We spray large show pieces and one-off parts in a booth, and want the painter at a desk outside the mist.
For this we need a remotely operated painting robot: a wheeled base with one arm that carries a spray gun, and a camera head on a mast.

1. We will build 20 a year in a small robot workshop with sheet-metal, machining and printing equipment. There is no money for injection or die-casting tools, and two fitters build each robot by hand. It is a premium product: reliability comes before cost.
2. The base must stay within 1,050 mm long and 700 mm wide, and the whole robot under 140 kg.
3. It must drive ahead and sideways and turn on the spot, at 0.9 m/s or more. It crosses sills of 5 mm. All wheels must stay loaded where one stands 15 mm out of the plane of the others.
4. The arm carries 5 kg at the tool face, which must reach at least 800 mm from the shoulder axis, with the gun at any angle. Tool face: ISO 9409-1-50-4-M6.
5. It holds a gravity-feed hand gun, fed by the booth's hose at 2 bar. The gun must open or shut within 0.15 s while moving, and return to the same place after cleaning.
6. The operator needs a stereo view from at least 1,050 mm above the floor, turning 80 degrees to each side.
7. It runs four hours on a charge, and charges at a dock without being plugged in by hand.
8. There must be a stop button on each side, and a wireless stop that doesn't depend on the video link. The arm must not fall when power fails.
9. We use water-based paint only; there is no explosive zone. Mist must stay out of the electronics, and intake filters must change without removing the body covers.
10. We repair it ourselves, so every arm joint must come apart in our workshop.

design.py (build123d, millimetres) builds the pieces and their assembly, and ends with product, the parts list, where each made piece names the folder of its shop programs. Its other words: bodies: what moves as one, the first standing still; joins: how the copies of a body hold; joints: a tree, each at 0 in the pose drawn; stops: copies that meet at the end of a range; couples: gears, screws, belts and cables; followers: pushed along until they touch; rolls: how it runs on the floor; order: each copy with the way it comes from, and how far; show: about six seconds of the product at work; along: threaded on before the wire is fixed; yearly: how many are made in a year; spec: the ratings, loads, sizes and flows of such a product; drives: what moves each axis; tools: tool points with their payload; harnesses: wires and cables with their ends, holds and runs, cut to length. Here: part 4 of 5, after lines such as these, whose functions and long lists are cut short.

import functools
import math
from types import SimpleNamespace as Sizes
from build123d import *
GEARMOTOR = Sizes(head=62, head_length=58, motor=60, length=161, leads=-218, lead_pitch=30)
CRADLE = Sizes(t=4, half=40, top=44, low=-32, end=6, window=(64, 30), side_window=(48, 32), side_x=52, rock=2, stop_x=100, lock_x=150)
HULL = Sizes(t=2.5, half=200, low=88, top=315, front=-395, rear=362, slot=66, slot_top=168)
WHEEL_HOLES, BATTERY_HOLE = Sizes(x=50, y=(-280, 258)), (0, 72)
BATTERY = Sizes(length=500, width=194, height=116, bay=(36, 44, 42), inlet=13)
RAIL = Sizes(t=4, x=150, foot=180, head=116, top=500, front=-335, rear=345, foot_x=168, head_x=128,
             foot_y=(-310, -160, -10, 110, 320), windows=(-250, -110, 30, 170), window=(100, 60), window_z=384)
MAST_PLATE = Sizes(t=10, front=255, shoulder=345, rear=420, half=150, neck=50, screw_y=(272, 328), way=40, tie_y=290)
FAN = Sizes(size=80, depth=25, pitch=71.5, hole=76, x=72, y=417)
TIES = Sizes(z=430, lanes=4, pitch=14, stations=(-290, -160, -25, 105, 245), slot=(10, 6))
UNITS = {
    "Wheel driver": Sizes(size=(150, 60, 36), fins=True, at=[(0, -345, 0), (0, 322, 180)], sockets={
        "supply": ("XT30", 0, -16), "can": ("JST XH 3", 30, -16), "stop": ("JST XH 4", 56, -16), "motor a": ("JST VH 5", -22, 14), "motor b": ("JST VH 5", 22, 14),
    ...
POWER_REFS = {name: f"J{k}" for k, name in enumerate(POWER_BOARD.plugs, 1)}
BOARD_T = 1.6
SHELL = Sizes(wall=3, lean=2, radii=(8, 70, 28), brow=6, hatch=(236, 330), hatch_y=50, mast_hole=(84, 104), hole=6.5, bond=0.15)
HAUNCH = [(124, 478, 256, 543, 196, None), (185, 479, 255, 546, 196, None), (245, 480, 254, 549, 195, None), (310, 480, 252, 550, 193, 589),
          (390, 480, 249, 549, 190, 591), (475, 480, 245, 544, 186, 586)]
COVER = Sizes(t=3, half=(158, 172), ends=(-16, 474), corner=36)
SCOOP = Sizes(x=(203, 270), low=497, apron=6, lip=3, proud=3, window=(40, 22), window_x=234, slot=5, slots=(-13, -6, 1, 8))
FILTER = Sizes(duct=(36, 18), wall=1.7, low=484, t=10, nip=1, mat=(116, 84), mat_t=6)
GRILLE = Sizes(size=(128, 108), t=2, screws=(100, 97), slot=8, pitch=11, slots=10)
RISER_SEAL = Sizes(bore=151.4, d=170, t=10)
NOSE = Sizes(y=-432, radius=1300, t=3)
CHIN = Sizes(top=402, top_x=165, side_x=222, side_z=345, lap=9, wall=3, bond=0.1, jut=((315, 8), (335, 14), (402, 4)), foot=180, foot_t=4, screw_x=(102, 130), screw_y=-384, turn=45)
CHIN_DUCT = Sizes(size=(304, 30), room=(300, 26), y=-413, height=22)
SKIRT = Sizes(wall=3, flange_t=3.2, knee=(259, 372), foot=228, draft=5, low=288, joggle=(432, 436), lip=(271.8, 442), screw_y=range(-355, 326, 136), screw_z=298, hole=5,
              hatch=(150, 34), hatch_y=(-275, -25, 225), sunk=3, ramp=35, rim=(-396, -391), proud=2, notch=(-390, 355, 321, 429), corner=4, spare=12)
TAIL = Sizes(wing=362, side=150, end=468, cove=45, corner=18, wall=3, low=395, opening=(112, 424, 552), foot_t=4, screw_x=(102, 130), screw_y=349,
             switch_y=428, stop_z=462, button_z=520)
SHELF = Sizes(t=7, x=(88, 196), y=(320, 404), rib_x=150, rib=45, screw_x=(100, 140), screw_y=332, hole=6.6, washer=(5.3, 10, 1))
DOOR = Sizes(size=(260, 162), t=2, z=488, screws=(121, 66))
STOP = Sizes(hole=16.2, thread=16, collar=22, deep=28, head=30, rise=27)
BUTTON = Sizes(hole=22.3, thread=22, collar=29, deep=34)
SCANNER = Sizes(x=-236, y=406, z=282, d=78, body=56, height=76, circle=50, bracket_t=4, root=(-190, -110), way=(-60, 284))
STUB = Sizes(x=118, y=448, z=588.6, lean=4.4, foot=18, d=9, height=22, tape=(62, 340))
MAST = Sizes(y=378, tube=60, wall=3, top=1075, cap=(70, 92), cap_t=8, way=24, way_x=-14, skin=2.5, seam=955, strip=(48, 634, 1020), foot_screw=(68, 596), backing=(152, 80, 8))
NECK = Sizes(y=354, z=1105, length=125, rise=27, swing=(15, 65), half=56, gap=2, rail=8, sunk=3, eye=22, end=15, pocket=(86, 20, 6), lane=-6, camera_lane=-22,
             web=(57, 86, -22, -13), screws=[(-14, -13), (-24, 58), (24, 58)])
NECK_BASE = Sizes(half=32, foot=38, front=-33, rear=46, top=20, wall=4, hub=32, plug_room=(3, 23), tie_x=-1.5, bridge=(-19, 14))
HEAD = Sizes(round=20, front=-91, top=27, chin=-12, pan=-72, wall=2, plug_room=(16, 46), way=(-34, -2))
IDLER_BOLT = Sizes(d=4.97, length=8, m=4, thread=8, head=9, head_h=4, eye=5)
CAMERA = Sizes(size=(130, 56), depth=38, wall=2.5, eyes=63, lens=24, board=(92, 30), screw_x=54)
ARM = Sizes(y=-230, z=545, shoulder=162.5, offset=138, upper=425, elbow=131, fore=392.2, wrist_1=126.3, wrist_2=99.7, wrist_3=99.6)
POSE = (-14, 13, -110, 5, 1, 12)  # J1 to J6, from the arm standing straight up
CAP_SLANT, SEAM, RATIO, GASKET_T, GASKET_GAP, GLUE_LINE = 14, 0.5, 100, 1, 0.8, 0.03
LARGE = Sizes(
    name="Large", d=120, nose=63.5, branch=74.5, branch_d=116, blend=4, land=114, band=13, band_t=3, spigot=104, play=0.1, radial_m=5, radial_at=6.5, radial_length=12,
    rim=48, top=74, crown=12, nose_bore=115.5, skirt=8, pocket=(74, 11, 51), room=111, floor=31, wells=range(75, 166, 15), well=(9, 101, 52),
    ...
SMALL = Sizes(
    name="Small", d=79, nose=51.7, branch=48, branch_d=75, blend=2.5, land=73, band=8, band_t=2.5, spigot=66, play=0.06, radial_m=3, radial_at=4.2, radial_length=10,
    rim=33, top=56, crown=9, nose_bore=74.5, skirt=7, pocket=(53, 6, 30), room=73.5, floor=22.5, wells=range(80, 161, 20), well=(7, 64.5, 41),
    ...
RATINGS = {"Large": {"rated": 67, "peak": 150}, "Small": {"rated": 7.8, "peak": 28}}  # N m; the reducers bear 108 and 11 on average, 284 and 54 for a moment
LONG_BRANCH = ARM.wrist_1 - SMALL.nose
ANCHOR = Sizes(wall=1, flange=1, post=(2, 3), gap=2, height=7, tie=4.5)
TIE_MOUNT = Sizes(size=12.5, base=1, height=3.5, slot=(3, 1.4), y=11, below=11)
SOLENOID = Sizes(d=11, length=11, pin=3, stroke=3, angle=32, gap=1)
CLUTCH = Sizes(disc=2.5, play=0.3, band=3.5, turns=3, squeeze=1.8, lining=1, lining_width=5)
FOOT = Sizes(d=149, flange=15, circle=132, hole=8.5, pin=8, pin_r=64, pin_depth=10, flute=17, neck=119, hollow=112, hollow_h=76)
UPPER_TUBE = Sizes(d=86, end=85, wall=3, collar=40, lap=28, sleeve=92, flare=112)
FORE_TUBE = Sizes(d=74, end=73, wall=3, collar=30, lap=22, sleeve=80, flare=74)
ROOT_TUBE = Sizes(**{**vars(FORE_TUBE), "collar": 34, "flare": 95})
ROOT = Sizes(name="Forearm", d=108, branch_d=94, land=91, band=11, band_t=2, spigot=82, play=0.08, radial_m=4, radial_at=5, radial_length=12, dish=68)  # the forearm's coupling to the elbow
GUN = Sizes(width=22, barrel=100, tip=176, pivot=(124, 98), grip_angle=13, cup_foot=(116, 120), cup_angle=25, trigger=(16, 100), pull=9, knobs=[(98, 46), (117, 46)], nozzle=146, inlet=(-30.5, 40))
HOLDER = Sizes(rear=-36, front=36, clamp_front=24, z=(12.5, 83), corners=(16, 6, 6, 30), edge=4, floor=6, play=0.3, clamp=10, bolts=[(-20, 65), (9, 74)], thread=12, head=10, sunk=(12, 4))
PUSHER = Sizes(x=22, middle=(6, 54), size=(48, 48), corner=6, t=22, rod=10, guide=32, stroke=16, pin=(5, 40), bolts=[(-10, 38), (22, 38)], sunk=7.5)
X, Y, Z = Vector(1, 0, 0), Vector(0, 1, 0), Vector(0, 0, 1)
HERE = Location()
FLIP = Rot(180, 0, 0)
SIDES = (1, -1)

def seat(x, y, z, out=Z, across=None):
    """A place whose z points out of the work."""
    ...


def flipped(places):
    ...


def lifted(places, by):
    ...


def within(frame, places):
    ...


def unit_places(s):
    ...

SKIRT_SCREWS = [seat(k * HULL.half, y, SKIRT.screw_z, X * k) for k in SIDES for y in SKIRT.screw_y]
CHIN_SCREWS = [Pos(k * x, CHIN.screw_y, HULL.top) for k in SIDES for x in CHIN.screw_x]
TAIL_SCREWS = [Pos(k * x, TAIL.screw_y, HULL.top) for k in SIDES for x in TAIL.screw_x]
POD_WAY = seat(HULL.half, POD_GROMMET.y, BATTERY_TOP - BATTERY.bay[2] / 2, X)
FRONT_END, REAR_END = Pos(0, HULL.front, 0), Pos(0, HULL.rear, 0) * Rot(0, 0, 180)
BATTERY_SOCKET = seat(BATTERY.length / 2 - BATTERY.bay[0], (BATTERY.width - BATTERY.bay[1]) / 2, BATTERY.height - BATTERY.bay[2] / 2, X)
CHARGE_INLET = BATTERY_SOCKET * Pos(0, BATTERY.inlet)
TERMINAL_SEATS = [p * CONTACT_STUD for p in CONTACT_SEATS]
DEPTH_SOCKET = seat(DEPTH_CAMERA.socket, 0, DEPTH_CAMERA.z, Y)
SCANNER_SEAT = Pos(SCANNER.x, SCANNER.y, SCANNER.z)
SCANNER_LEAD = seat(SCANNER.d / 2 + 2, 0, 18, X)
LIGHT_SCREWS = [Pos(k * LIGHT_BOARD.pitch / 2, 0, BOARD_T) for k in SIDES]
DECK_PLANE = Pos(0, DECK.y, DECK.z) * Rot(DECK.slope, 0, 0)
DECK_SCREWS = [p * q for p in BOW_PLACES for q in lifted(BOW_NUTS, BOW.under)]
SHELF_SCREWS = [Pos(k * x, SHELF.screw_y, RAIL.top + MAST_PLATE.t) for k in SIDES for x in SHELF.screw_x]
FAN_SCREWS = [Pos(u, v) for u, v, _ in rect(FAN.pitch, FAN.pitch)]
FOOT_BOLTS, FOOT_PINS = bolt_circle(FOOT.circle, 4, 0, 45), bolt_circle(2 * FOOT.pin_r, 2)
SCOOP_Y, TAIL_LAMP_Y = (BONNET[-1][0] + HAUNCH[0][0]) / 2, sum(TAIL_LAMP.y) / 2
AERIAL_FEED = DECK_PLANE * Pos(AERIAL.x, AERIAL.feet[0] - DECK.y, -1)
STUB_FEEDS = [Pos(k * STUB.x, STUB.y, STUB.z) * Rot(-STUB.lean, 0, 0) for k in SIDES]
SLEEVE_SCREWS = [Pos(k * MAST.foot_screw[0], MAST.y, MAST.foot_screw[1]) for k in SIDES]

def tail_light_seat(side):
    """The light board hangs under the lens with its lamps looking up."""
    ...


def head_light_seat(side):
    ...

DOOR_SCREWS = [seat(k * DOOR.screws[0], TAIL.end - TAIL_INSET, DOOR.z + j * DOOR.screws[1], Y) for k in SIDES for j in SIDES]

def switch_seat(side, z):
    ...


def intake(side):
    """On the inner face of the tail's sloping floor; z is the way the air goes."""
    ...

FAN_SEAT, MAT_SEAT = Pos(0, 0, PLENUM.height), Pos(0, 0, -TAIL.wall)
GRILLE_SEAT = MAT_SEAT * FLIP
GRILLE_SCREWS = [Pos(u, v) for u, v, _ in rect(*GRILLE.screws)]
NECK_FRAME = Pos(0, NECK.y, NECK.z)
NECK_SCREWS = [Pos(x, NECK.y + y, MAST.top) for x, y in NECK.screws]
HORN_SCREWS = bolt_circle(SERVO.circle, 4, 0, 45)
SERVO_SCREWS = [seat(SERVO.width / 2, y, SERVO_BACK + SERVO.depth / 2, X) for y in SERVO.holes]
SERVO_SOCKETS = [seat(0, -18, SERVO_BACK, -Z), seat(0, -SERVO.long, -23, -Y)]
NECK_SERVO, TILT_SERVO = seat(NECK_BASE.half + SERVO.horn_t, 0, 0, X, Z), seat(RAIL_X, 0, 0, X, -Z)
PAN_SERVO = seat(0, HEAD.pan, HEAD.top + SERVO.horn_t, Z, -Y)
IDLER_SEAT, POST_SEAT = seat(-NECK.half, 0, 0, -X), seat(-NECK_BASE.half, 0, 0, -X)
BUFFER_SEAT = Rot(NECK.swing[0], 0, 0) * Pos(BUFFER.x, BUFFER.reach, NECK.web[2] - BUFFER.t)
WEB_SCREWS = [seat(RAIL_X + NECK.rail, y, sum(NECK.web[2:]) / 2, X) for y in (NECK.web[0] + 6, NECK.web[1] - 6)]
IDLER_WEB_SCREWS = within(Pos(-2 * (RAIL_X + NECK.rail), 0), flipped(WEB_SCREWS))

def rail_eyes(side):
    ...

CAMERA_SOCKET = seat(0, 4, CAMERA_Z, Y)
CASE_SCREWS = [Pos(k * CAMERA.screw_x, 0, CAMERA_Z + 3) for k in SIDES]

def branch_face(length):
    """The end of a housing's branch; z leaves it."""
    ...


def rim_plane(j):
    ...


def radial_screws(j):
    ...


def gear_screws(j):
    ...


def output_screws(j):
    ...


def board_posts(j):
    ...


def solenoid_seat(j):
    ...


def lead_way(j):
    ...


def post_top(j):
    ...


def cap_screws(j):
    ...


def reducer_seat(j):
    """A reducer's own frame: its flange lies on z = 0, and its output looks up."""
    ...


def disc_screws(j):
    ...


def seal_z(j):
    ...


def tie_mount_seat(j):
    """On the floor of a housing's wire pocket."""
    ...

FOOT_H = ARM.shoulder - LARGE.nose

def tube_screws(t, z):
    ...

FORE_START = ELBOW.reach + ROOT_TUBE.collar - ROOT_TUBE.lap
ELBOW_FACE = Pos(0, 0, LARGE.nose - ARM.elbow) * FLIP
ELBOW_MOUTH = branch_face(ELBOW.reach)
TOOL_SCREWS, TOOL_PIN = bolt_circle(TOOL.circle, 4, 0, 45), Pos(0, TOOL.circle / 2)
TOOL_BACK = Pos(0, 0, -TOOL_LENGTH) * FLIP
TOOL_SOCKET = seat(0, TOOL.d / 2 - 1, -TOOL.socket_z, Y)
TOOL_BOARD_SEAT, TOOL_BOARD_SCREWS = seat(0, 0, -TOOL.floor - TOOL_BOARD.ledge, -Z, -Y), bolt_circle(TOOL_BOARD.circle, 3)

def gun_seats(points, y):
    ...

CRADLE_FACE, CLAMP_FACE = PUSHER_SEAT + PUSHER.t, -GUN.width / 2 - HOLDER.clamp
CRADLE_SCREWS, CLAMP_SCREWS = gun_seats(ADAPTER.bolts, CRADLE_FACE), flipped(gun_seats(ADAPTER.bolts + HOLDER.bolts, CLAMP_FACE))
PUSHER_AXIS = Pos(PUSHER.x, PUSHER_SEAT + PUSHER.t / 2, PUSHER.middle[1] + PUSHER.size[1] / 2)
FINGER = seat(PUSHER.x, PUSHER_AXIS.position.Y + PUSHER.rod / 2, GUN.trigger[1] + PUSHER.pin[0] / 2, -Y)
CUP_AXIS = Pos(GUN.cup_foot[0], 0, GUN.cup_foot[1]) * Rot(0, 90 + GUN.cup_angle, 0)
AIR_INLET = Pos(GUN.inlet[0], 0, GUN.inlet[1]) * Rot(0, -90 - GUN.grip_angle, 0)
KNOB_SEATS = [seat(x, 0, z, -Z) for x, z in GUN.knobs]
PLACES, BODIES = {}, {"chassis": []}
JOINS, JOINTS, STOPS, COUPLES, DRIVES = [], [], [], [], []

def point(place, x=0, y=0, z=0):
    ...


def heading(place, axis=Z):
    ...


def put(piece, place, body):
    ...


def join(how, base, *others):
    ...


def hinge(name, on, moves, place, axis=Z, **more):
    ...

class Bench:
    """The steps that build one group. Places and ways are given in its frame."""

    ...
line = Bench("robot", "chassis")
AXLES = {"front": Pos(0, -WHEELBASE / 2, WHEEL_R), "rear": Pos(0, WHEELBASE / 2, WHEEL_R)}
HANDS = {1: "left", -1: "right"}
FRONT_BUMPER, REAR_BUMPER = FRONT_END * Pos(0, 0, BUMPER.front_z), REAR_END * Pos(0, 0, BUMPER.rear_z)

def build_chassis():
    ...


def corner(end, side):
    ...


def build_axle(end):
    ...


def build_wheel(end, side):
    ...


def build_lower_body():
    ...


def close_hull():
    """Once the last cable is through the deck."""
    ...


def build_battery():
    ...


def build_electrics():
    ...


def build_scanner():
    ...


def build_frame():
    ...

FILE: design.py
def build_tail():
    """Its fans blow filtered air forward between the rails and keep the bay above the room's pressure; the air leaves under the chin and at the scoops."""
    for side, hand in HANDS.items():
        tail = Bench(f"{hand} tail", "chassis")
        half, duct = tail.fit(f"Tail {hand}"), tail.at(intake(side))
        join("press", half, *duct.push("Insert M4", within(FAN_SEAT, FAN_SCREWS), 15))
        duct.push("Fan", [FAN_SEAT], 40, via=[Y * -120])
        duct.screw("Cap", 4, 30, within(FAN_SEAT, FAN_SCREWS), FAN.depth)
        duct.fit("Tail filter", MAT_SEAT, Z * -20)
        duct.push("Filter grille", [GRILLE_SEAT], 20)
        duct.tapping(within(GRILLE_SEAT, GRILLE_SCREWS), GRILLE.t)
        switches = [(TAIL.stop_z, ["Stop button", "Stop knob"], "Panel nut M16")]
        if side > 0:
            switches.append((TAIL.button_z, ["Isolator"], "Panel nut M22"))
        for z, parts, nut in switches:
            tail.at(switch_seat(side, z)).unit([(part, None) for part in parts], way=Z * 50)
            tail.at(switch_seat(side, z)).fit(nut, way=Z * -45)
        line.take(tail, Y * 160)
        feet = [p for p in TAIL_SCREWS if p.position.X * side > 0]
        line.screw("Button", 4, 10, feet, TAIL.foot_t, via=[Z * 120, X * side * -60, Y * 200])  # reached through the door's opening
    line.push("Washer M5", lifted(SHELF_SCREWS, SHELF.t), 20)
    line.screw("Button", 5, 16, SHELF_SCREWS, SHELF.t + SHELF.washer[2])

def build_skin():
    nose, shell = Bench("nose", "chassis"), Bench("shell", "chassis")
    visor, top = nose.fit("Visor"), shell.fit("Top shell")
    join("glue", visor, nose.fit("Chin", Rot(0, 0, -CHIN.turn), Y * -70))
    join("press", "Chin-1", nose.fit("Chin filter", Pos(0, CHIN_DUCT.y, HULL.top - CHIN_DUCT.height), Z * -40))
    for side, hand in HANDS.items():
        join("glue", visor, nose.fit(f"Head lens {hand}", way=Y * 40))
        nose.fit("Head light board", head_light_seat(side), Y * 30)
        nose.tapping(flipped(within(head_light_seat(side), LIGHT_SCREWS)), BOARD_T)
        join("glue", top, shell.fit(f"Scoop {hand}", way=Z * 100), shell.fit(f"Tail lens {hand}", way=Z * 120))
        join("press", f"Scoop {hand}-1", shell.fit("Scoop filter", Pos(side * SCOOP.window_x, SCOOP_Y, FILTER.low), Z * -60))
        shell.fit("Tail light board", tail_light_seat(side), Z * -100)
        shell.tapping(flipped(within(tail_light_seat(side), LIGHT_SCREWS)), BOARD_T)
    line.take(nose, Y * -80)
    line.screw("Button", 4, 10, CHIN_SCREWS, CHIN.foot_t)
    join("glue", top, shell.fit("Sleeve backing", way=Z * -100), shell.fit("Riser seal", DECK_PLANE * Pos(0, 0, -SHELL.wall - RISER_SEAL.t), Z * -100))
    join("glue", top, shell.fit("Aerial", way=Z * 30), *shell.push("Stub aerial", STUB_FEEDS, 30))
    line.take(shell, Z * 660)
    sleeve = line.fit("Mast sleeve", way=Z * 500)
    line.tapping(SLEEVE_SCREWS, length=13)
    line.fit("Mast crown", way=Z * 130)  # the neck's screws clamp it to the mast
    join("glue", sleeve, line.fit("Mast strip", way=Y * 30))


def build_covers():
    """Flanks, deck cover and door go on when all is plugged, and come off again with arm and head in place."""
    for side, hand in HANDS.items():
        line.fit(f"Flank {hand}", way=[X * side * 0.5, Z * -6, X * side * 100])
        line.screw("Button", 4, 10, [p for p in SKIRT_SCREWS if p.position.X * side > 0], SKIRT.flange_t)
    swing = 50  # the cover is swung round the arm's riser, past the mast
    line.at(DECK_PLANE).fit("Deck cover", way=[Y.rotate(Axis.Z, swing) * 120], turn={"at": point(DECK_PLANE), "axis": heading(DECK_PLANE), "angle": swing})
    line.screw("Countersunk", 4, 12, DECK_SCREWS, COVER.t)
    line.fit("Service door", way=Y * 30)
    line.tapping(DOOR_SCREWS, DOOR.t)


NECK_LINK = NECK_FRAME * Rot(NECK.rise, 0, 0)
HEAD_FRAME = NECK_LINK * Pos(0, NECK.length) * Rot(-NECK.rise, 0, 0)
CAMERA_FRAME = HEAD_FRAME * Pos(PAN_SERVO.position)


def fit_servo(bench, place, joint, case, horn, turn=0):
    pocket = bench.at(bench.frame * place)
    parts = [put("Head servo", pocket.frame, case), put("Head servo horn", pocket.frame * Rot(0, 0, turn), horn)]
    pocket.step(parts, Z * 50)
    pocket.screw("Cap", 2.5, 6, SERVO_SCREWS, 2.5)
    DRIVES.append({"joint": joint, "by": parts, "rated": 0.8, "peak": 3, "speed": 120})  # a fifth of the stall torque for good, three quarters for a moment


def build_head():
    base = Bench("neck base", "chassis", NECK_FRAME)
    link = Bench("head link", "head", HEAD_FRAME)
    join("press", link.fit("Head link"), *link.push("Insert M4", [IDLER_SEAT], 15))  # knurled and melted in
    base.fit("Neck base")
    base.push("Neck post", [POST_SEAT], 20)
    base.screw("Button", IDLER_BOLT.m, 10, [POST_SEAT * FLIP], NECK_BASE.wall, via=[X * 60])
    buffer = base.fit("Neck buffer", BUFFER_SEAT * FLIP, Z * 20)
    join("glue", "Neck base-1", buffer)
    fit_servo(base, NECK_SERVO, "neck", "chassis", "neck", NECK.rise)
    fit_servo(link, TILT_SERVO, "head tilt", "head", "neck", NECK.rise)
    fit_servo(link, PAN_SERVO, "head pan", "head", "camera")
    camera = link.at(CAMERA_FRAME, "camera")
    camera.fit("Camera tray", way=Z * 20)
    camera.screw("Cap", 2.5, 6, HORN_SCREWS, CAMERA.wall)
    camera.fit("Stereo module", way=Z * 40)
    camera.fit("Camera lid", way=Z * 40)
    camera.tapping(CASE_SCREWS)
    line.take(base, Z * 40)
    line.screw("Cap", 4, 16, NECK_SCREWS, NECK_BASE.wall)
    neck, upper = line.at(NECK_LINK, "neck"), link.at(NECK_LINK, "neck")
    upper.fit("Neck drive rail", way=X * 20)
    upper.screw("Cap", 2.5, 8, within(rail_eyes(1)[1], HORN_SCREWS), -NECK.sunk)
    upper.fit("Neck web", way=Z * -30)
    upper.tapping(WEB_SCREWS, -NECK.sunk, 13)
    neck.push("Neck hub", [NECK_SERVO], 20)
    neck.take(link, X * 140)
    neck.screw("Cap", 2.5, 30, within(rail_eyes(1)[0], HORN_SCREWS), -NECK.sunk)
    neck.fit("Neck idler rail", way=X * -20)
    neck.tapping(IDLER_WEB_SCREWS, -NECK.sunk, 13)
    for frame, body in ((NECK_FRAME, "chassis"), (HEAD_FRAME, "head")):
        line.at(frame, body).push("Idler bolt", lifted([IDLER_SEAT], IDLER_BOLT.length), 25)
    hinge("neck", "chassis", "neck", NECK_FRAME, X, range=[angle - NECK.rise for angle in NECK.swing])
    STOPS.append({"joint": "neck", "at": NECK.swing[0] - NECK.rise, "between": ["Neck web-1", buffer]})
    hinge("head tilt", "neck", "head", HEAD_FRAME, -X, range=[-15, 75])
    hinge("head pan", "head", "camera", CAMERA_FRAME, range=[-90, 90])


LINK_1 = Pos(0, ARM.y, ARM.z + ARM.shoulder) * Rot(0, 0, POSE[0])
LINK_2 = LINK_1 * Pos(-ARM.offset, 0, 0) * Rot(-POSE[1], 0, 0)
LINK_3 = LINK_2 * Pos(ARM.elbow, 0, ARM.upper) * Rot(-POSE[2], 0, 0)
LINK_4 = LINK_3 * Pos(-ARM.wrist_1, 0, ARM.fore) * Rot(-POSE[3], 0, 0)
LINK_5 = LINK_4 * Pos(0, 0, ARM.wrist_2) * Rot(0, 0, POSE[4])
LINK_6 = LINK_5 * Pos(0, -ARM.wrist_3, 0) * Rot(0, POSE[5], 0)
FOOT_FRAME, ELBOW_FRAME, TOOL_FRAME = Pos(0, ARM.y, ARM.z), LINK_3 * seat(0, 0, 0, X, Z), LINK_6 * seat(0, 0, 0, -Y, Z)
HOUSINGS = [LINK_1 * seat(0, 0, 0, Z, -X), LINK_2 * seat(0, 0, 0, -X, Z), LINK_2 * seat(0, 0, ARM.upper, -X, -Z),
            LINK_3 * seat(0, 0, ARM.fore, X, -Z), LINK_4 * seat(0, 0, 0, -Z, X), LINK_5 * seat(0, 0, 0, Y, -Z)]
# Each joint: its sizes, the body of its housing, the body of its output, and the face that the output is screwed into
ARM_JOINTS = [Sizes(name=name, j=j, housing=housing, body=body, out=out, frame=frame, face=face) for frame, (name, j, housing, body, out, face) in zip(HOUSINGS, [
    ("base", LARGE, "Large housing", "shoulder", "chassis", FOOT_FRAME * Pos(0, 0, FOOT_H)),
    ("shoulder", LARGE, "Large housing", "upper arm", "shoulder", HOUSINGS[0] * branch_face(LARGE.branch)),
    ("elbow", LARGE, "Large housing", "upper arm", "forearm", ELBOW_FRAME * ELBOW_FACE),
    ("wrist 1", SMALL, "Small housing", "forearm", "inner wrist", HOUSINGS[4] * branch_face(LONG_BRANCH)),
    ("wrist 2", SMALL, "Long housing", "inner wrist", "outer wrist", HOUSINGS[5] * branch_face(SMALL.branch)),
    ("wrist 3", SMALL, "Small housing", "outer wrist", "tool", TOOL_FRAME * TOOL_BACK)])]


def build_joint(a):
    j, size, rotor, pin, slip = a.j, a.j.name, f"{a.name} rotor", f"{a.name} brake", f"{a.name} clutch"
    joint = Bench(f"{a.name} joint", a.body, a.frame)
    a.case = joint.fit(a.housing)
    a.stator = joint.fit(f"{size} stator", way=Z * -100)
    join("glue", a.case, a.stator)  # retaining compound
    spindle = Bench(rotor, rotor, a.frame)
    shaft, magnets = spindle.fit(f"{size} motor shaft"), spindle.fit(f"{size} rotor", way=Z * 50)
    join("glue", shaft, magnets)
    joint.take(spindle, Z * -110)  # on a mandrel, which guides the magnets through the stator and backs the shaft while the bearing is pressed on
    inner, outer = joint.bearing(j.bearing, Pos(0, 0, j.wall), Z * 60, rotor, a.body)
    join("press", shaft, inner)
    join("glue", a.case, outer)  # slow, medium-strength retaining compound: it cures once the shaft is screwed to the reducer, and lets go under a press
    output = Bench(f"{a.name} output", a.out, a.face * Pos(0, 0, j.nose))
    reducer = [put(f"{size} reducer", a.frame * reducer_seat(j) * Rot(0, 0, 180 / j.gear_screws), a.body), put(f"{size} reducer output", output.frame * reducer_seat(j), a.out),
               put(f"{size} wave generator", a.frame * reducer_seat(j), rotor)]
    joint.step(reducer, Z * -80)
    joint.screw("Cap", j.gear_m, j.gear_length, gear_screws(j), j.gear_flange_t)
    a.coil, plunger = joint.unit([("Brake solenoid", a.body), ("Brake pin", pin)], solenoid_seat(j), Z * 50)
    join("glue", a.case, a.coil)
    joint.fit(f"{size} clutch spring", way=Z * 50, body=rotor)
    lining = joint.fit(f"{size} clutch lining", Pos(0, 0, j.star - CLUTCH.lining), Z * 50, rotor)
    star, cover = joint.fit(f"{size} brake star", way=Z * 50, body=slip), Bench(f"{a.name} clutch disc", rotor, a.frame)
    disc = cover.fit(f"{size} clutch disc")
    join("glue", disc, cover.fit(f"{size} clutch lining", Pos(0, 0, j.star + j.star_t), Z * -20), cover.fit(f"{size} motor encoder ring", way=Z * 20))
    joint.take(cover, Z * 50)
    joint.screw(j.input_head, j.input_m, j.input_length, disc_screws(j), body=rotor)
    flange, tube = output.fit(f"{size} output flange"), output.fit(f"{size} cable tube", way=Z * -130)
    join("glue", flange, tube)
    output.fit(f"{size} joint seal", Pos(0, 0, seal_z(j)), Z * 110)
    joint.take(output, Z * -120)
    joint.at(output.frame, a.out).screw("Cap", j.gear_m, j.out_length, output_screws(j), j.web)
    encoder = Bench(f"{a.name} encoder", a.out, output.frame)
    join("glue", encoder.fit(f"{size} encoder hub"), encoder.fit(f"{size} output encoder ring", way=Z * 20))
    joint.take(encoder, Z * 40)
    joint.push(f"Standoff M{j.post_m}x{j.stand}", lifted(board_posts(j), j.floor), 45)
    a.board = joint.fit(f"{size} drive board", Pos(0, 0, j.floor + j.stand), Z * 40)
    a.anchor = joint.fit(f"{size} wire anchor", Pos(0, 0, j.floor + j.stand + BOARD_T), Z * 30)
    join("glue", a.board, a.anchor)
    if a.name in ("base", "wrist 2", "wrist 3"):  # another joint's output turns in this branch
        a.mount = joint.push("Tie mount", [tie_mount_seat(j)], 60)[0]
        join("glue", a.case, a.mount)
    joint.push(f"Standoff M{j.post_m}x{j.upper_post}", lifted(board_posts(j), post_top(j) - j.upper_post), 30)
    on, moves = (a.out, a.body) if a in ARM_JOINTS[:2] else (a.body, a.out)
    hinge(a.name, on, moves, a.frame, range=[-360, 360])
    hinge(rotor, a.body, rotor, a.frame)
    hinge(slip, rotor, slip, a.frame, holds_by=[lining, star])  # at a friction of 0.12 to 0.24 it slips at 140 to 277 N m of joint torque on the large size, 22 to 45 on the small
    COUPLES.append({"follows": rotor, "drive": a.name, "ratio": RATIO if moves == a.body else -RATIO, "between": reducer[:0:-1], "unit": True})
    DRIVES.append({"joint": a.name, "by": [a.stator, magnets], **RATINGS[size], "speed": 180, "brake": True})
    JOINTS.append({"name": pin, "type": "slide", "on": a.body, "moves": pin, "at": point(a.frame * solenoid_seat(j)), "axis": heading(a.frame),
                   "range": [0, SOLENOID.stroke], "holds_by": [a.coil, plunger]})  # drawn pulled in; without current its spring shoots it into the star
    STOPS.extend({"joint": pin, "at": at, "between": [plunger, a.coil]} for at in (0, SOLENOID.stroke))
    return joint


def couple(j, face, body, host, sideways=0, bench=line):
    """Radial screws hold a spigot in the socket of its host, and a rubber band is wrapped over their heads."""
    seam = bench.at(face, body)
    for k in SIDES:
        seam.screw("Countersunk", j.radial_m, j.radial_length, [p for p in radial_screws(j) if k * p.position.Y > 0], via=[Y * k * sideways] if sideways else ())
    band = seam.fit(f"{j.name} band", in_place="wound")
    join("glue", host, band)
    return band


def build_arm():
    base, shoulder, elbow, wrist_1, wrist_2, wrist_3 = ARM_JOINTS
    foot = line.fit("Arm foot", FOOT_FRAME, Z * 40)
    line.screw("Cap", 8, 60, within(FOOT_FRAME, FOOT_BOLTS), FOOT.flange)
    line.at(base.face).take(build_joint(base), Z * 40)
    couple(LARGE, base.face, base.out, foot)
    line.at(shoulder.face).take(build_joint(shoulder), Z * 40)
    shoulder.band = couple(LARGE, shoulder.face, shoulder.out, base.case, sideways=200)
    t, (low, high) = UPPER_TUBE, [a.frame * branch_face(LARGE.branch) for a in (shoulder, elbow)]
    upper = Bench("upper arm", "upper arm", low)
    tube = upper.fit("Upper arm tube", Pos(0, 0, t.collar - t.lap))
    for end in (low, high):
        join("glue", tube, upper.at(end).fit("Upper arm collar", way=Z * -50))
        upper.at(end).screw("Countersunk", 3, 6, tube_screws(t, t.collar - 8))
    line.at(low).take(upper, Z * 40)
    couple(LARGE, low, "upper arm", shoulder.case)
    line.at(high).take(build_joint(elbow), Z * -40)
    couple(LARGE, high, "upper arm", elbow.case)
    near, far = ELBOW_FRAME * ELBOW_MOUTH, wrist_1.frame * branch_face(SMALL.branch)
    fore = Bench("forearm", "forearm", ELBOW_FRAME)
    tube = fore.fit("Forearm tube", branch_face(FORE_START))
    for end, collar, t in ((near, "Elbow collar", ROOT_TUBE), (far, "Forearm collar", FORE_TUBE)):
        join("glue", tube, fore.at(end).fit(collar, way=Z * -40))
        fore.at(end).screw("Countersunk", 3, 6, tube_screws(t, t.collar - 8))
    bend = fore.fit("Elbow", way=X * -30)
    couple(ROOT, near, "forearm", bend, bench=fore)
    line.at(elbow.face).take(fore, Z * -40)
    couple(LARGE, elbow.face, "forearm", bend)
    line.at(far).take(build_joint(wrist_1), Z * -30)
    couple(SMALL, far, wrist_1.body, wrist_1.case)
    for before, a in ((wrist_1, wrist_2), (wrist_2, wrist_3)):
        line.at(before.face).take(build_joint(a), Z * -30)
        before.band = couple(SMALL, before.face, a.body, a.case)
    flange = Bench("tool flange", "tool", TOOL_FRAME)
    tool = flange.fit("Tool flange")
    flange.push("Tool board", [TOOL_BOARD_SEAT], 50)
    flange.screw("Cap", 2.5, 6, within(TOOL_BOARD_SEAT, TOOL_BOARD_SCREWS), BOARD_T)
    flange.push("Tool socket", [TOOL_SOCKET], 20)
    line.at(TOOL_FRAME).take(flange, Z * 30)
    wrist_3.band = couple(SMALL, wrist_3.face, "tool", tool)
    for a in ARM_JOINTS:
        rear = line.at(a.frame, a.body)
        rear.fit(f"{a.j.name} gasket", rim_plane(a.j), Z * 60)
        rear.fit(f"{a.j.name} cap", way=Z * 60)
        rear.screw("Cap", a.j.post_m, a.j.cap_length, cap_screws(a.j))


def build_gun():
    tool, holder = line.at(TOOL_FRAME, "tool"), Bench("gun holder", "tool", TOOL_FRAME)
    join("press", "Tool flange-1", tool.fit("Dowel 6x12", TOOL_PIN * Pos(0, 0, -6), Z * 20))
    tool.fit("Gun adapter", way=Z * 20)
    tool.screw("Cap", 6, 12, TOOL_SCREWS, 5.5)
    holder.fit("Gun cradle")
    pusher = holder.unit([("Trigger actuator", "tool"), ("Trigger actuator rod", "pusher")], way=Y * 40)
    holder.screw("Cap", 4, 20, gun_seats(PUSHER.bolts, CRADLE_FACE), -PUSHER.sunk)
    join("press", pusher[1], holder.fit("Trigger pin", FINGER, Y * -20, "pusher"))
    tool.take(holder, Y * 60)
    tool.screw("Cap", 5, 25, CRADLE_SCREWS, -HOLDER.sunk[0])
    parts = [("Gun body", HERE), ("Air cap", HERE), ("Air inlet", AIR_INLET), *(("Gun knob", p) for p in KNOB_SEATS)]
    tool.step([put(piece, TOOL_FRAME * place, "tool") for piece, place in parts] + [put("Trigger", TOOL_FRAME, "trigger")], Y * -60)
    tool.fit("Gun clamp", way=Y * -40)
    tool.screw("Button", 5, 16, CLAMP_SCREWS, -HOLDER.sunk[1])
    tool.at(TOOL_FRAME * CUP_AXIS).unit([("Paint cup", None), ("Cup lid", None)], way=Z * 30)
    hinge("trigger", "tool", "trigger", TOOL_FRAME * gun_seats([GUN.pivot], 0)[0], -Z, range=[0, GUN.pull])
    JOINTS.append({"name": "spray", "type": "slide", "on": "tool", "moves": "pusher", "at": point(TOOL_FRAME * PUSHER_AXIS),
                   "axis": heading(TOOL_FRAME, -Z), "range": [0, PUSHER.stroke]})
    DRIVES.append({"joint": "spray", "by": pusher, "rated": 40, "peak": 60, "speed": 160})  # 16 mN m at 4800 rpm on a ball screw of 2 lead: open or shut in 0.1 s


build_chassis()
hinge("axle rock", "chassis", "rear axle", AXLES["rear"], Y, range=[-CRADLE.rock, CRADLE.rock], holds_by="load")  # keeps all four wheels on an uneven floor
build_axle("front")
build_axle("rear")
for axle_end in AXLES:
    for wheel_side in SIDES:
        build_wheel(axle_end, wheel_side)
build_electrics()
build_frame()
build_lower_body()
build_tail()
build_scanner()
close_hull()
build_skin()
build_head()
build_arm()
build_gun()
build_covers()
build_battery()


# ======== Wiring
# Supply rails
#   48 V battery: 40 Ah pack, 30 A fuse inside, through the isolator to the power board. Nothing else feeds the board, so with the isolator off it is dead on the dock too.
#   48 V charge: from the contacts under the deck to the pack's own inlet, which has a blocking diode and a 7.5 A fuse. The pack charges with the isolator on or off.
#   48 V drives: from the battery rail through the contactor, which precharges it; fuses of 10 A to the arm controller and 15 A to each wheel driver.
#   48 V arm bus: AWG18 PTFE (11.7 A) as far as the elbow; there a 3 A fuse guards the wrists' AWG24 PTFE (5 A) and their plugs.
#   24 V, 3 A: converter on the power board; computer, safety relay, radio stop, contactor coil. The computer feeds the scanner over Ethernet and both cameras over USB.
#   12 V, 3 A: converter on the power board; router, two fans, four light boards, and the three head servos through a switch that opens with the contactor.
#   24 V, 1 A: converter and fuse on the tool board; tool socket. Each joint's board makes its own 12, 5 and 3.3 V.
# Loads
#   Wheel motors and their brakes: wheel drivers, "wheel motor" cables; their encoders: "wheel encoder" cables; commands over "CAN".
#   Joint motors: the joint's drive board, "motor" and "thermistor" leads; brake solenoids: its brake output, "brake" leads; each encoder ring has its own reader under the board.
#   Drive boards and the trigger actuator: arm controller, "arm bus" links (48 V and RS-485), "tool outlet" and "gun". Head servos: computer, "mast"; its camera: "stereo camera".
#   The radio stop opens its contacts when the operator presses the stop or lets go of the enabling switch, when a booth door opens, or when its own link is lost; it needs neither computer nor router.
#   It and both stop buttons, in series on two channels, and its reset contact, worked from outside the booth: safety relay, "stops". Over a two-channel "stop signal" each, the relay halts the arm controller
#   and both wheel drivers at once; 0.5 s later it drops the contactor, so the brakes close and the gun shuts. It resets only if "contactor mirror" shows the contactor open.
FREE_LENGTHS = {  # of each stretch, in the order of the runs
    "contactor": [170], "contactor coil": [100], "safety relay": [145], "arm supply": [165], "computer supply": [180], "router supply": [240],
    "front left wheel motor": [305], "front left wheel encoder": [305], "front right wheel motor": [305], "front right wheel encoder": [305],
    "rear left wheel motor": [305], "rear left wheel encoder": [305], "rear right wheel motor": [305], "rear right wheel encoder": [305], "router link": [185],
    "arm link": [280, 195], "scanner": [515], "left fan": [220, 145, 185], "right fan": [205, 145, 185], "front drives": [180, 135, 220], "rear drives": [195, 148, 240],
    "CAN": [220, 220, 145, 135, 140, 135, 270], "depth camera": [270, 140, 455], "aerial": [105, 135, 140, 135, 200], "stops": [210, 190, 160, 95, 85, 135],
    "left tail light": [285, 150, 170], "right tail light": [245, 150, 170], "head lights": [245, 135, 58, 70, 175, 195],
    "mast": [405, 170, 695, 38], "left stub aerial": [165, 315], "right stub aerial": [165, 385], "battery": [280, 250, 105, 140, 145, 255],
    "neck to tilt": [22, 85, 80, 85], "tilt to pan": [115], "radio stop supply": [220, 230], "charging": [270, 175, 175, 305],
    "charge tails": [70, 85], "arm stop signal": [260], "front stop signal": [150, 140, 135, 185], "rear stop signal": [215, 325],
    "contactor mirror": [240], "stereo camera": [165, 750, 95, 205], "base motor": [69], "base thermistor": [74], "base brake": [35], "shoulder motor": [69],
    "shoulder thermistor": [74], "shoulder brake": [35], "elbow motor": [69], "elbow thermistor": [74], "elbow brake": [35], "wrist 1 motor": [55],
    "wrist 1 thermistor": [55], "wrist 1 brake": [25], "wrist 2 motor": [55], "wrist 2 thermistor": [55], "wrist 2 brake": [25], "wrist 3 motor": [55],
    "wrist 3 thermistor": [55], "wrist 3 brake": [25], "arm bus 1": [40, 365, 180], "arm bus 2": [95, 179, 46], "arm bus 3": [99, 314], "arm bus 4": [42, 249, 355],
    "arm bus 5": [78, 150, 45], "arm bus 6": [78, 130, 45], "arm bus 7": [78, 135, 9], "tool outlet": [27], "gun": [170],
}
# Points over a drive board, from its plug round to the anchor
SERVICE_LOOPS = {"Large": [(-6, 8, 8), (-10, 26, 9), (4, 35, 10), (14, 22, 12), (2, 6, 15)],
                 "Small": [(-9, 6, 5), (-16, 17, 6), (-10, 25, 6), (2, 24, 7), (5, 14, 9), (1, 4, 10)]}
HARNESSES = []
LEFT, RIGHT = SIDES
FRAME_DONE = "Arm riser-1"


def harness(name, after, ends, runs, holds=None, **conductors):
    """runs: ends and holds by name, with points between them."""
    lengths, laid = iter(FREE_LENGTHS.get(name, ())), []
    for run in runs:
        run = run if isinstance(run, dict) else {"via": run}
        via = [item for stop in run["via"][:-1] for item in ([stop, next(lengths, 0)] if isinstance(stop, str) else [list(stop)])]
        laid.append({**run, "via": via + run["via"][-1:]})
    HARNESSES.append({"name": name, "after": after, "ends": ends, "holds": holds or {}, "runs": laid, **conductors})


def jumper(name, a, b, way, holds=None, after=FRAME_DONE, cover=None, **conductors):
    harness(name, after, {"a": a, "b": b}, [{"via": ["a", *way, "b"], **({"cover": cover} if cover else {})}], holds, **conductors)


def end_on(copy, place, by="lead", **more):
    return {"on": copy, "by": by, "at": point(place), "out": heading(place), "row": heading(place, X), **more}


def unit_plug(name, socket_name, copy=1):
    kind, x, y = UNITS[name].sockets[socket_name]
    return end_on(f"{name}-{copy}", unit_places(UNITS[name])[copy - 1] * Pos(x, y, UNITS[name].size[2]), kind, keyed="labelled")


def power_plug(name):
    return {"board": "Power board-1", "ref": POWER_REFS[name], "keyed": "labelled"}


def rail_ties(side, lane, first, last, outside=False):
    """Cable ties along one lane of a rail, from station to station."""
    x, step = side * (RAIL.x + 3 if outside else RAIL.x - RAIL.t - 4), 1 if last >= first else -1
    return {f"tie {k + 1}": {"tie": f"Frame rail {HANDS[side]}-1", "at": [x, TIES.stations[k], TIES.z + lane * TIES.pitch], "along": [0, step, 0]}
            for k in range(first, last + step, step)}


def pair(net, size, amps, plus=1, minus=2):
    return [[net, f"a.{plus}", f"b.{plus}", f"{size} red", amps], ["GND", f"a.{minus}", f"b.{minus}", f"{size} black", amps]]


def cable(kind, d, cores=(), **more):
    listed = [[net, str(k), str(k), colour, amps] for k, (net, colour, amps) in enumerate(cores, 1)]
    return [{"kind": kind, "d": d, "from": "a", "to": "b", **({"cores": listed} if cores else {}), **more}]


def through_deck(x, y):
    return [(x, y, HULL.top + z) for z in (15, 0, -15)]


def switch_back(side, z, s):
    return switch_seat(side, z) * Pos(0, 0, -s.deep) * FLIP


def wire_supply():
    main, ties = "AWG12 silicone", rail_ties(LEFT, 1, 3, 4)
    ends = {"pack": end_on("Battery-1", PLACES["Battery"][0] * BATTERY_SOCKET, "XT60", after="Battery-1", fitted_in_place=True), "board": power_plug("battery"),
            "isolator": end_on("Isolator-1", switch_back(LEFT, TAIL.button_z, BUTTON))}
    loop, mount = point(POD_WAY, -20, 0, 50), {"by": "glue", "on": "Hull-1", "at": [76, 96, HULL.top - HULL.t - 4.5], "along": [-1, 0, 0]}  # a tie on a bonded mount
    harness("battery", "@left tail", ends, [["pack", loop, point(POD_WAY, 0, -3, 16), point(POD_WAY, 0, -3, -20), (130, 106, 280), "mount", (20, 78, 284), *through_deck(*BATTERY_HOLE)[::-1], (6, 60, 400), "fork"],
                                            ["board", (20, 20, 400), "fork"], ["fork", (100, 60, 452), *ties, (110, 350, 470), (78, 415, 492), "isolator"]],
            {"mount": mount, "fork": {"at": [36, 46, 440], "along": [1, 0, 0.5]}, **ties},
            wires=[["PACK", "pack.2", "isolator.1", f"{main} red", 22], ["BAT", "isolator.2", "board.2", f"{main} red", 22], ["GND", "pack.1", "board.1", f"{main} black", 22]])
    jumper("contactor", power_plug("contactor"), unit_plug("Contactor", "main"), [(-30, 25, 400), (-58, 62, 425)],
           wires=[["DRIVES", "a.1", "b.1", f"{main} orange", 21], ["BAT", "a.2", "b.2", f"{main} red", 21]])
    jumper("contactor coil", power_plug("coil"), unit_plug("Contactor", "coil"), [(-68, 28, 375), (-66, 48, 392)], wires=pair("COIL", "AWG24", 0.2))
    jumper("safety relay", power_plug("relay"), unit_plug("Safety relay", "supply"), [(40, 0, 385), (58, 44, 408)],
           wires=pair("+24V", "AWG24", 0.3) + [["COIL", "a.3", "b.3", "AWG24 yellow", 0.2]])
    jumper("arm supply", power_plug("arm"), unit_plug("Arm controller", "supply"), [(78, -78, 405), (73, -120, 435)], wires=pair("ARM", "AWG16 silicone", 6, 2, 1))
    jumper("computer supply", power_plug("computer"), unit_plug("Computer", "supply"), [(-42, 38, 364), (-36, 90, 372), (-66, 128, 392)], wires=pair("+24V", "AWG20", 1.8))
    jumper("router supply", power_plug("router"), unit_plug("Router", "supply"), [(24, 0, 358), (38, 30, 356), (32, 104, 358), (76, 134, 372)], wires=pair("+12V", "AWG22", 0.5))
    ties = rail_ties(LEFT, 0, 1, 0)
    jumper("front drives", power_plug("front drives"), unit_plug("Wheel driver", "supply"), [(100, -70, 400), *ties, (100, -345, 425), (20, -362, 405)], ties,
           wires=pair("FRONT", "AWG16 silicone", 8.5, 2, 1))
    ties = rail_ties(LEFT, 0, 3, 4)
    first, second = ties
    jumper("rear drives", power_plug("rear drives"), unit_plug("Wheel driver", "supply", 2),
           [(84, -8, 385), (128, 40, 425), first, (124, 175, TIES.z), second, (100, 325, 425), (20, 339, 405)], ties, wires=pair("REAR", "AWG16 silicone", 8.5, 2, 1))
    ties = rail_ties(LEFT, 2, 3, 3)
    jumper("radio stop supply", power_plug("radio stop"), unit_plug("Radio stop", "supply"), [(92, 8, 410), (132, 50, 462), *ties, (112, 180, 440), (108, 255, 400)], ties,
           wires=pair("+24V", "AWG22", 0.1))
    mounts = {f"mount {k}": {"by": "glue", "on": "Hull-1", "at": [HULL.half - 50, y, HULL.top - HULL.t - 3], "along": [0, -1, 0]} for k, y in enumerate((50, -120, -290), 1)}  # ties on bonded mounts
    inline = {"by": "XT30", "at": [-36, -374, 160], "row": [1, 0, 0], "after": "@front bumper"}  # plugged from below, before the belly pan goes on
    inlet = end_on("Battery-1", PLACES["Battery"][0] * CHARGE_INLET, "XT30", after="Battery-1")
    jumper("charging", inlet, {**inline, "out": [0, 1, 0], "mates": "charge tails.plug"},
           [point(POD_WAY, -20, BATTERY.inlet, 48), point(POD_WAY, 0, 5, 16), point(POD_WAY, 0, 5, -12), (160, 104, 270), *mounts, (120, -348, 265), (0, -338, 190)], mounts, "Pod grommet-1",
           wires=pair("CHARGE", "AWG16 silicone", 6, 2, 1))
    ends = {name: {"on": f"Charge contact-{k}", "by": "ring M4", "at": point(FRONT_BUMPER * stud), "out": [-1, 0, 0], "row": [0, 1, 0]}
            for k, (name, stud) in enumerate(zip(("plus", "minus"), TERMINAL_SEATS), 1)}
    harness("charge tails", "Charge contact-2", {"plug": {**inline, "out": [0, -1, 0], "mates": "charging.b"}, **ends},
            [["plug", (-34, -410, 174), "plus"], ["plug", (-34, -410, 142), "minus"]],
            wires=[["CHARGE", "plug.2", "plus.1", "AWG16 silicone red", 6], ["GND", "plug.1", "minus.1", "AWG16 silicone black", 6]])


def wire_wheels():
    motor = [("U", "brown", 5), ("V", "black", 5), ("W", "grey", 5), ("BRAKE+", "red", 0.2), ("BRAKE-", "blue", 0.2)]
    encoder = [("+5V", "red", 0.1), ("0V", "black", 0.1), ("DATA+", "green", 0.01), ("DATA-", "yellow", 0.01)]
    for copy, (end, hole_y) in enumerate(zip(AXLES, WHEEL_HOLES.y), 1):
        for side, hand in HANDS.items():
            case, channel = f"Wheel gearmotor-{2 * copy - (side > 0)}", "b" if (side > 0) == (end == "front") else "a"
            for k, aside, name, kind in ((-1, -2.2, "motor", cable("5x0.5 cable", 6, motor)), (1, 3.2, "encoder", cable("4x0.14 screened cable", 4, encoder))):
                plug, x = unit_plug("Wheel driver", f"{name} {channel}", copy), side * (WHEEL_HOLES.x + aside)
                lead = corner(end, side) * seat(GEARMOTOR.motor / 2 + 6, 0, GEARMOTOR.leads + k * GEARMOTOR.lead_pitch / 2, X)
                crest = ((plug["at"][0] + x) / 2, (plug["at"][1] + hole_y) / 2, HULL.top + 78)
                jumper(f"{end} {hand} wheel {name}", plug, end_on(case, lead), [crest, (x, hole_y, HULL.top + 30), *through_deck(x, hole_y)[1:]], cables=kind)
    ties = rail_ties(RIGHT, 0, 4, 0)
    ends = {"computer": unit_plug("Computer", "can"), "rear": unit_plug("Wheel driver", "can", 2), "front": unit_plug("Wheel driver", "can")}
    runs = [["computer", (6, 240, 412), (-14, 320, 412), "rear"], ["rear", (-50, 340, 400), (-120, 315, 430), *ties, (-100, -360, 425), (10, -378, 395), "front"]]
    # All of it is twisted; along the rail a sleeve goes over the twist, against the edges of the tie slots.
    harness("CAN", FRAME_DONE, ends, [{"via": via, "cover": cover} for via, cover in zip(runs, ("twisted", "sleeve"))], ties,
            wires=[[net, f"{a}.{k}", f"{b}.{k}", f"AWG26 {colour}", 0.05] for a, b in (("computer", "rear"), ("rear", "front"))
                   for k, (net, colour) in enumerate((("CAN_H", "yellow"), ("CAN_L", "green"), ("CAN_GND", "black")), 1)])

def wire_signals():
    patch = cable("Cat6 slim patch cable", 3.8)
    jumper("router link", unit_plug("Router", "lan"), unit_plug("Computer", "router"), [(80, 172, 412), (10, 172, 425)], cables=patch)
    ties = rail_ties(RIGHT, 1, 2, 2)
    jumper("arm link", unit_plug("Computer", "arm"), unit_plug("Arm controller", "lan"), [(-20, 110, 442), (-120, 40, 450), *ties, (-90, -120, 462)], ties, cables=patch)
    ties = rail_ties(RIGHT, 3, 2, 1)
    jumper("depth camera", unit_plug("Computer", "depth"), end_on("Depth camera-1", FRONT_END * DEPTH_SOCKET, "USB-C"),
           [(-60, 125, 455), (-125, 40, 476), *ties, (-70, -262, 450), (-4, -280, 370), *through_deck(0, WHEEL_HOLES.y[0]), (20, -325, 250)], ties, cables=cable("USB cable", 4, amps=0.5))
    x, z = SCANNER.way
    jumper("scanner", unit_plug("Computer", "scanner"), end_on("Scanner-1", SCANNER_SEAT * SCANNER_LEAD),
           [(-50, 228, 425), (-4, 254, 380), *through_deck(0, WHEEL_HOLES.y[1]), (-20, 300, z - 10), (x, HULL.rear, z), (x - 50, SCANNER.y - 4, z + 12)], after="@scanner", cables=patch)
    ties = rail_ties(LEFT, 3, 0, 3)
    jumper("aerial", end_on("Aerial-1", AERIAL_FEED * FLIP), {**unit_plug("Router", "aerial"), "fitted_in_place": True}, [(116, -340, 488), *ties, (116, 185, 450)], ties, "@shell", cables=cable("coax", 1.8))
    (x, y), under = STUB.tape, HAUNCH[4][-1] - SHELL.wall - MAST.backing[2]
    for k, (side, hand) in enumerate(HANDS.items()):
        tape = {"tape": {"by": "tape", "on": "Sleeve backing-1", "at": [side * x, y, under - 1.2], "along": [0, -1, 0]}}
        plug = {**unit_plug("Router", f"{hand} stub"), "fitted_in_place": True}
        jumper(f"{hand} stub aerial", end_on(f"Stub aerial-{k + 1}", STUB_FEEDS[k] * FLIP), plug,
               [(side * STUB.x, 410, 560), "tape", (side * x, 240, 540), (plug["at"][0], 222, 420)], tape, "@shell", cables=cable("coax", 1.8))
    halt = {"cover": "twisted", "wires": [[f"HALT{k}", f"a.{k}", f"b.{k}", "AWG24 yellow", 0.01] for k in range(1, 5)]}
    jumper("arm stop signal", unit_plug("Safety relay", "arm"), unit_plug("Arm controller", "stop"), [(80, 30, 418), (24, -70, 428)], **halt)
    ties = rail_ties(LEFT, 1, 2, 0)
    jumper("front stop signal", unit_plug("Safety relay", "front"), unit_plug("Wheel driver", "stop"),
           [(105, 60, 425), (135, 15, 446), *ties, (115, -335, 440), (70, -361, 395)], ties, **halt)
    ties = rail_ties(LEFT, 2, 4, 4)
    jumper("rear stop signal", unit_plug("Safety relay", "rear"), unit_plug("Wheel driver", "stop", 2), [(72, 125, 432), (120, 205, 458), *ties, (90, 305, 445), (-44, 332, 432)], ties, **halt)
    jumper("contactor mirror", unit_plug("Safety relay", "mirror"), unit_plug("Contactor", "mirror"), [(40, 88, 410), (-20, 100, 415), (-92, 88, 425)], cover="twisted",
           wires=[[f"MIRROR{k}", f"a.{k}", f"b.{k}", "AWG24 blue", 0.01] for k in (1, 2)])
    ties = rail_ties(LEFT, 3, 4, 4)
    ends = {"relay": unit_plug("Safety relay", "stops"), "radio": unit_plug("Radio stop", "contacts"),
            **{hand: end_on(f"Stop button-{k}", switch_back(side, TAIL.stop_z, STOP)) for k, (side, hand) in enumerate(HANDS.items(), 1)}}
    loops = [[f"STOP{k}_{n}", a, b, f"AWG24 {colour}", 0.05] for k, colour in ((1, "yellow"), (3, "orange"))
             for n, (a, b) in enumerate(((f"relay.{k}", f"radio.{k}"), (f"radio.{k + 1}", f"left.{k}"), (f"left.{k + 1}", f"right.{k}"), (f"right.{k + 1}", f"relay.{k + 1}")))]
    harness("stops", "@right tail", ends, [{"via": ["relay", (100, 130, 440), (122, 200, 472), *ties, (70, 340, 452), "left fork"], "cover": "tape"},
                                          [*ties, (132, 295, 440), "radio"], ["left fork", (85, 428, 458), "left"],
                                          ["left fork", (38, 408, 470), "plate", (-60, 418, 488), "right"]],
            {**ties, "left fork": {"at": [52, 390, 448], "along": [0, 1, 0]}, "plate": {"by": "tape", "on": "Mast plate-1", "at": [0, 410, RAIL.top - 2], "along": [-1, 0, 0]}},
            wires=loops + [[f"RESET{k}", f"relay.{k + 4}", f"radio.{k + 4}", "AWG24 blue", 0.05] for k in (1, 2)])


def wire_lights_and_fans():
    for k, (side, hand) in enumerate(HANDS.items(), 1):
        lead, ties = intake(side) * FAN_SEAT * seat(side * FAN.size / 2, -22, FAN.depth / 2, X * side), rail_ties(side, 0, 3, 4, outside=True)
        jumper(f"{hand} fan", power_plug(f"{hand} fan"), end_on(f"Fan-{k}", lead), [(side * 110, -10, 364), (side * 152, 45, 385), (side * 158, 70, 420), *ties, (side * 156, 345, 400)], ties,
               "@right tail", wires=pair("+12V", "AWG22", 0.15))
        ties = rail_ties(side, 2, 3, 4, outside=True)
        first, second = ties
        jumper(f"{hand} tail light", power_plug(f"{hand} tail light"), {"board": f"Tail light board-{k}", "ref": "J1"},
               [(side * 100, -24, 385), (side * 152, 20, 400), (side * 160, 60, 445), first, (side * 165, 195, 470), second, (side * 205, 320, 450)], ties, "@right tail",
               wires=pair("+12V", "AWG22", 0.03))
    ties = rail_ties(LEFT, 2, 1, 0)
    ends = {"board": power_plug("head lights"), **{hand: {"board": f"Head light board-{k}", "ref": "J1"} for k, hand in enumerate(HANDS.values(), 1)}}
    harness("head lights", "@nose", ends, [{"via": ["board", (50, -86, 430), (115, -112, 458), *ties, "fork"], "cover": "tape"},
                                           ["fork", (146, -372, 428), "left"], ["fork", (80, -405, 458), "tape", (-120, -372, 440), "right"]],
            {**ties, "fork": {"at": [134, -345, 456], "along": [0, -1, 0]}, "tape": {"by": "tape", "on": "Visor-1", "at": [0, NOSE.y + NOSE.t + 2, 460], "along": [-1, 0, 0]}},
            wires=[[net, f"board.{first + n}", f"{hand}.{n}", f"AWG22 {colour}", 0.03] for first, hand in ((0, "left"), (2, "right")) for n, net, colour in ((1, "+12V", "red"), (2, "GND", "black"))])


def wire_head():
    """The bus goes into each servo at one socket and on from the other, one wire to a contact."""
    lane, (bridge_x, bridge_y) = NECK.lane, NECK_BASE.bridge

    def servo(number, socket_number, **more):
        return end_on(f"Head servo-{number}", PLACES["Head servo"][number - 1] * SERVO_SOCKETS[socket_number], "JST EH 3", keyed="by reach", **more)

    bus = (("GND", "board.2", "AWG24 PTFE black", 1), ("HEAD", "board.1", "AWG24 PTFE red", 1), ("SERVO", "computer.1", "AWG28 PTFE yellow", 0.01))  # Dynamixel X socket: 1 ground, 2 supply, 3 data
    onward = [[net, f"a.{k}", f"b.{k}", size, amps] for k, (net, _, size, amps) in enumerate(bus, 1)]
    ends = {"board": power_plug("head"), "computer": unit_plug("Computer", "head"), "neck": servo(1, 0, after="Head servo-1")}  # plugged from below, before the neck base goes on the mast
    holds = {"foot": {"tie": "Mast plate-1", "at": [0, MAST_PLATE.tie_y, RAIL.top - 4.5], "along": [0, 1, 0]},
             "top": {"tie": "Neck base-1", "at": point(NECK_FRAME, bridge_x, bridge_y + 2.2, -24), "along": [0, 0, 1], "after": "Head servo-1"}}
    runs = [["board", (-10, 0, 420), (-8, 120, 462), "foot"], {"via": ["computer", (-20, 225, 440), (-4, 255, 482), "foot"], "cover": "sleeve"},
            {"via": ["foot", (0, 360, 488), (0, MAST.y, 540), "top"], "cover": "braid"},
            ["top", point(NECK_FRAME, -16, 18, -5), "neck"]]
    harness("mast", "Idler bolt-2", ends, runs, holds, wires=[[net, source, f"neck.{k}", size, amps] for k, (net, source, size, amps) in enumerate(bus, 1)])
    holds = {"base": {"tie": "Neck base-1", "at": point(NECK_FRAME, NECK_BASE.tie_x, NECK_BASE.rear + 1.6, 0), "along": [-1, 0, 0], "after": "Head servo-1"},
             "web": {"tie": "Neck web-1", "at": point(NECK_LINK, lane, sum(NECK.web[:2]) / 2, NECK.web[3] + 1.6), "along": heading(NECK_LINK, Y)},
             "head": {"tie": "Head link-1", "at": point(HEAD_FRAME, -20, -10, 10.3), "along": [-1, 0, 0]}}
    jumper("neck to tilt", servo(1, 1, after="Head servo-1"), servo(2, 0),
           [point(NECK_FRAME, 9, 48, 0), "base", point(NECK_FRAME, -14, 42, 2), point(NECK_FRAME, -14, 32, 12), point(NECK_LINK, -10, 48, 2), "web",
            point(HEAD_FRAME, -4, -6, -2), "head", point(HEAD_FRAME, -34, -22, 8), point(HEAD_FRAME, -10, -30, 6)], holds, "Idler bolt-2", wires=onward)
    jumper("tilt to pan", servo(2, 1), servo(3, 1), [point(HEAD_FRAME, *at) for at in ((26, -47, 0), (-24, -46, 6), (-46, -60, 8))], after="Head servo-3", wires=onward)
    lane = NECK.camera_lane
    holds = {"foot": {"tie": "Mast plate-1", "at": [-16, MAST_PLATE.tie_y, RAIL.top - 2], "along": [0, 1, 0]},
             "web": {"tie": "Neck web-1", "at": point(NECK_LINK, lane, sum(NECK.web[:2]) / 2, NECK.web[3] + 1.6), "along": heading(NECK_LINK, Y)},
             "head": {"tie": "Head link-1", "at": point(HEAD_FRAME, HEAD.way[0] - 5.5, HEAD.way[1], 18), "along": [0, 0, 1]}}
    jumper("stereo camera", unit_plug("Computer", "stereo"), end_on("Stereo module-1", CAMERA_FRAME * CAMERA_SOCKET, "JST GH 5"),
           [(-34, 225, 460), "foot", (-10, 355, 486), (-8, MAST.y, 540), point(NECK_FRAME, -16, 28, -42), point(NECK_FRAME, -22, 29, -14), point(NECK_LINK, lane, 40, -10), "web",
            point(HEAD_FRAME, -30, -6, -10), "head", point(HEAD_FRAME, -30, 4, 70)], holds, "Idler bolt-2",
           cables=cable("USB cable, screened, high flex", 2.2, amps=0.4))


def joint_plug(a, ref):
    return {"board": a.board, "ref": ref, "out": heading(a.frame, X), "fitted_in_place": True, "keyed": "by reach"}


def tube_way(a):
    """From the drive board over the anchor's tie and down the cable tube, where the slack, fine-stranded wires take the joint's twist."""
    top = a.j.floor + a.j.stand + BOARD_T
    return [point(a.frame, -4, 0, top + ANCHOR.height + (8 if a.j is LARGE else 3)), "anchor", *(point(a.frame, 0, 0, z) for z in (0, a.j.face - a.j.web - 1))]


def service_loop(a):
    """Spare length under the cap, over the board's cool half."""
    return [point(a.frame, x, y, a.j.floor + a.j.stand + BOARD_T + z) for x, y, z in SERVICE_LOOPS[a.j.name]]


def anchor_tie(a, **more):
    return {"anchor": {"tie": a.anchor, "at": point(a.frame, 0, 0, a.j.floor + a.j.stand + BOARD_T + ANCHOR.tie), "along": heading(a.frame), **more}}


def pocket_tie(a):
    place = a.frame * tie_mount_seat(a.j)
    return {"pocket": {"tie": a.mount, "at": point(place, z=TIE_MOUNT.height + (2 if a.j is LARGE else 1.3)), "along": heading(place, X)}}


def bond(link, place):
    """A bed of silicone."""
    return {"bond": {"by": "glue", "on": link, "at": point(place), "along": heading(place, X)}}


def branch_way(a, y=7):
    """From the drive board, past its flat edge, into the branch."""
    j = a.j
    x = max(j.pocket[2] + 3, j.board_flat + 5.5)
    return [point(a.frame, j.board_flat + 4.5, y, j.floor + j.stand), point(a.frame, x, y, j.floor + 6), point(a.frame, x + 1.5, y, j.floor - 2)]


def wire_joints():
    for a in ARM_JOINTS:
        j, (size, amps) = a.j, ("AWG20", 7) if a.j is LARGE else ("AWG24", 1.5)
        leads = lead_way(j)
        jumper(f"{a.name} motor", joint_plug(a, "J3"), end_on(a.stator, a.frame * leads * Pos(0, -0.8)), branch_way(a, -4) + [point(a.frame, j.pocket[2] + 3, -1, leads.position.Z)], after=a.board,
               wires=[[net, f"a.{k}", f"b.{k}", f"{size} PTFE {colour}", amps] for k, (net, colour) in enumerate(zip("WVU", ("grey", "black", "brown")), 1)])
        jumper(f"{a.name} thermistor", joint_plug(a, "J5"), end_on(a.stator, a.frame * leads * Pos(0, 1.4)), branch_way(a, -10) + [point(a.frame, j.pocket[2] + 1, -1, leads.position.Z + 2.4)],
               after=a.board, wires=pair("NTC", "AWG30 PTFE", 0.01))
        lead = solenoid_seat(j) * seat(SOLENOID.d / 2, 0, SOLENOID.length - 1, X)
        y = lead.position.Y
        jumper(f"{a.name} brake", joint_plug(a, "J4"), end_on(a.coil, a.frame * lead),
               [point(a.frame, j.board_flat + 2.5, y + 2, j.floor + j.stand), point(a.frame, j.board_flat + 3, y + 1, j.floor + 5)], after=a.board,
               wires=[["+12V", "a.1", "b.1", "AWG28 PTFE red", 0.13], ["BRAKE", "a.2", "b.2", "AWG28 PTFE blue", 0.13]])
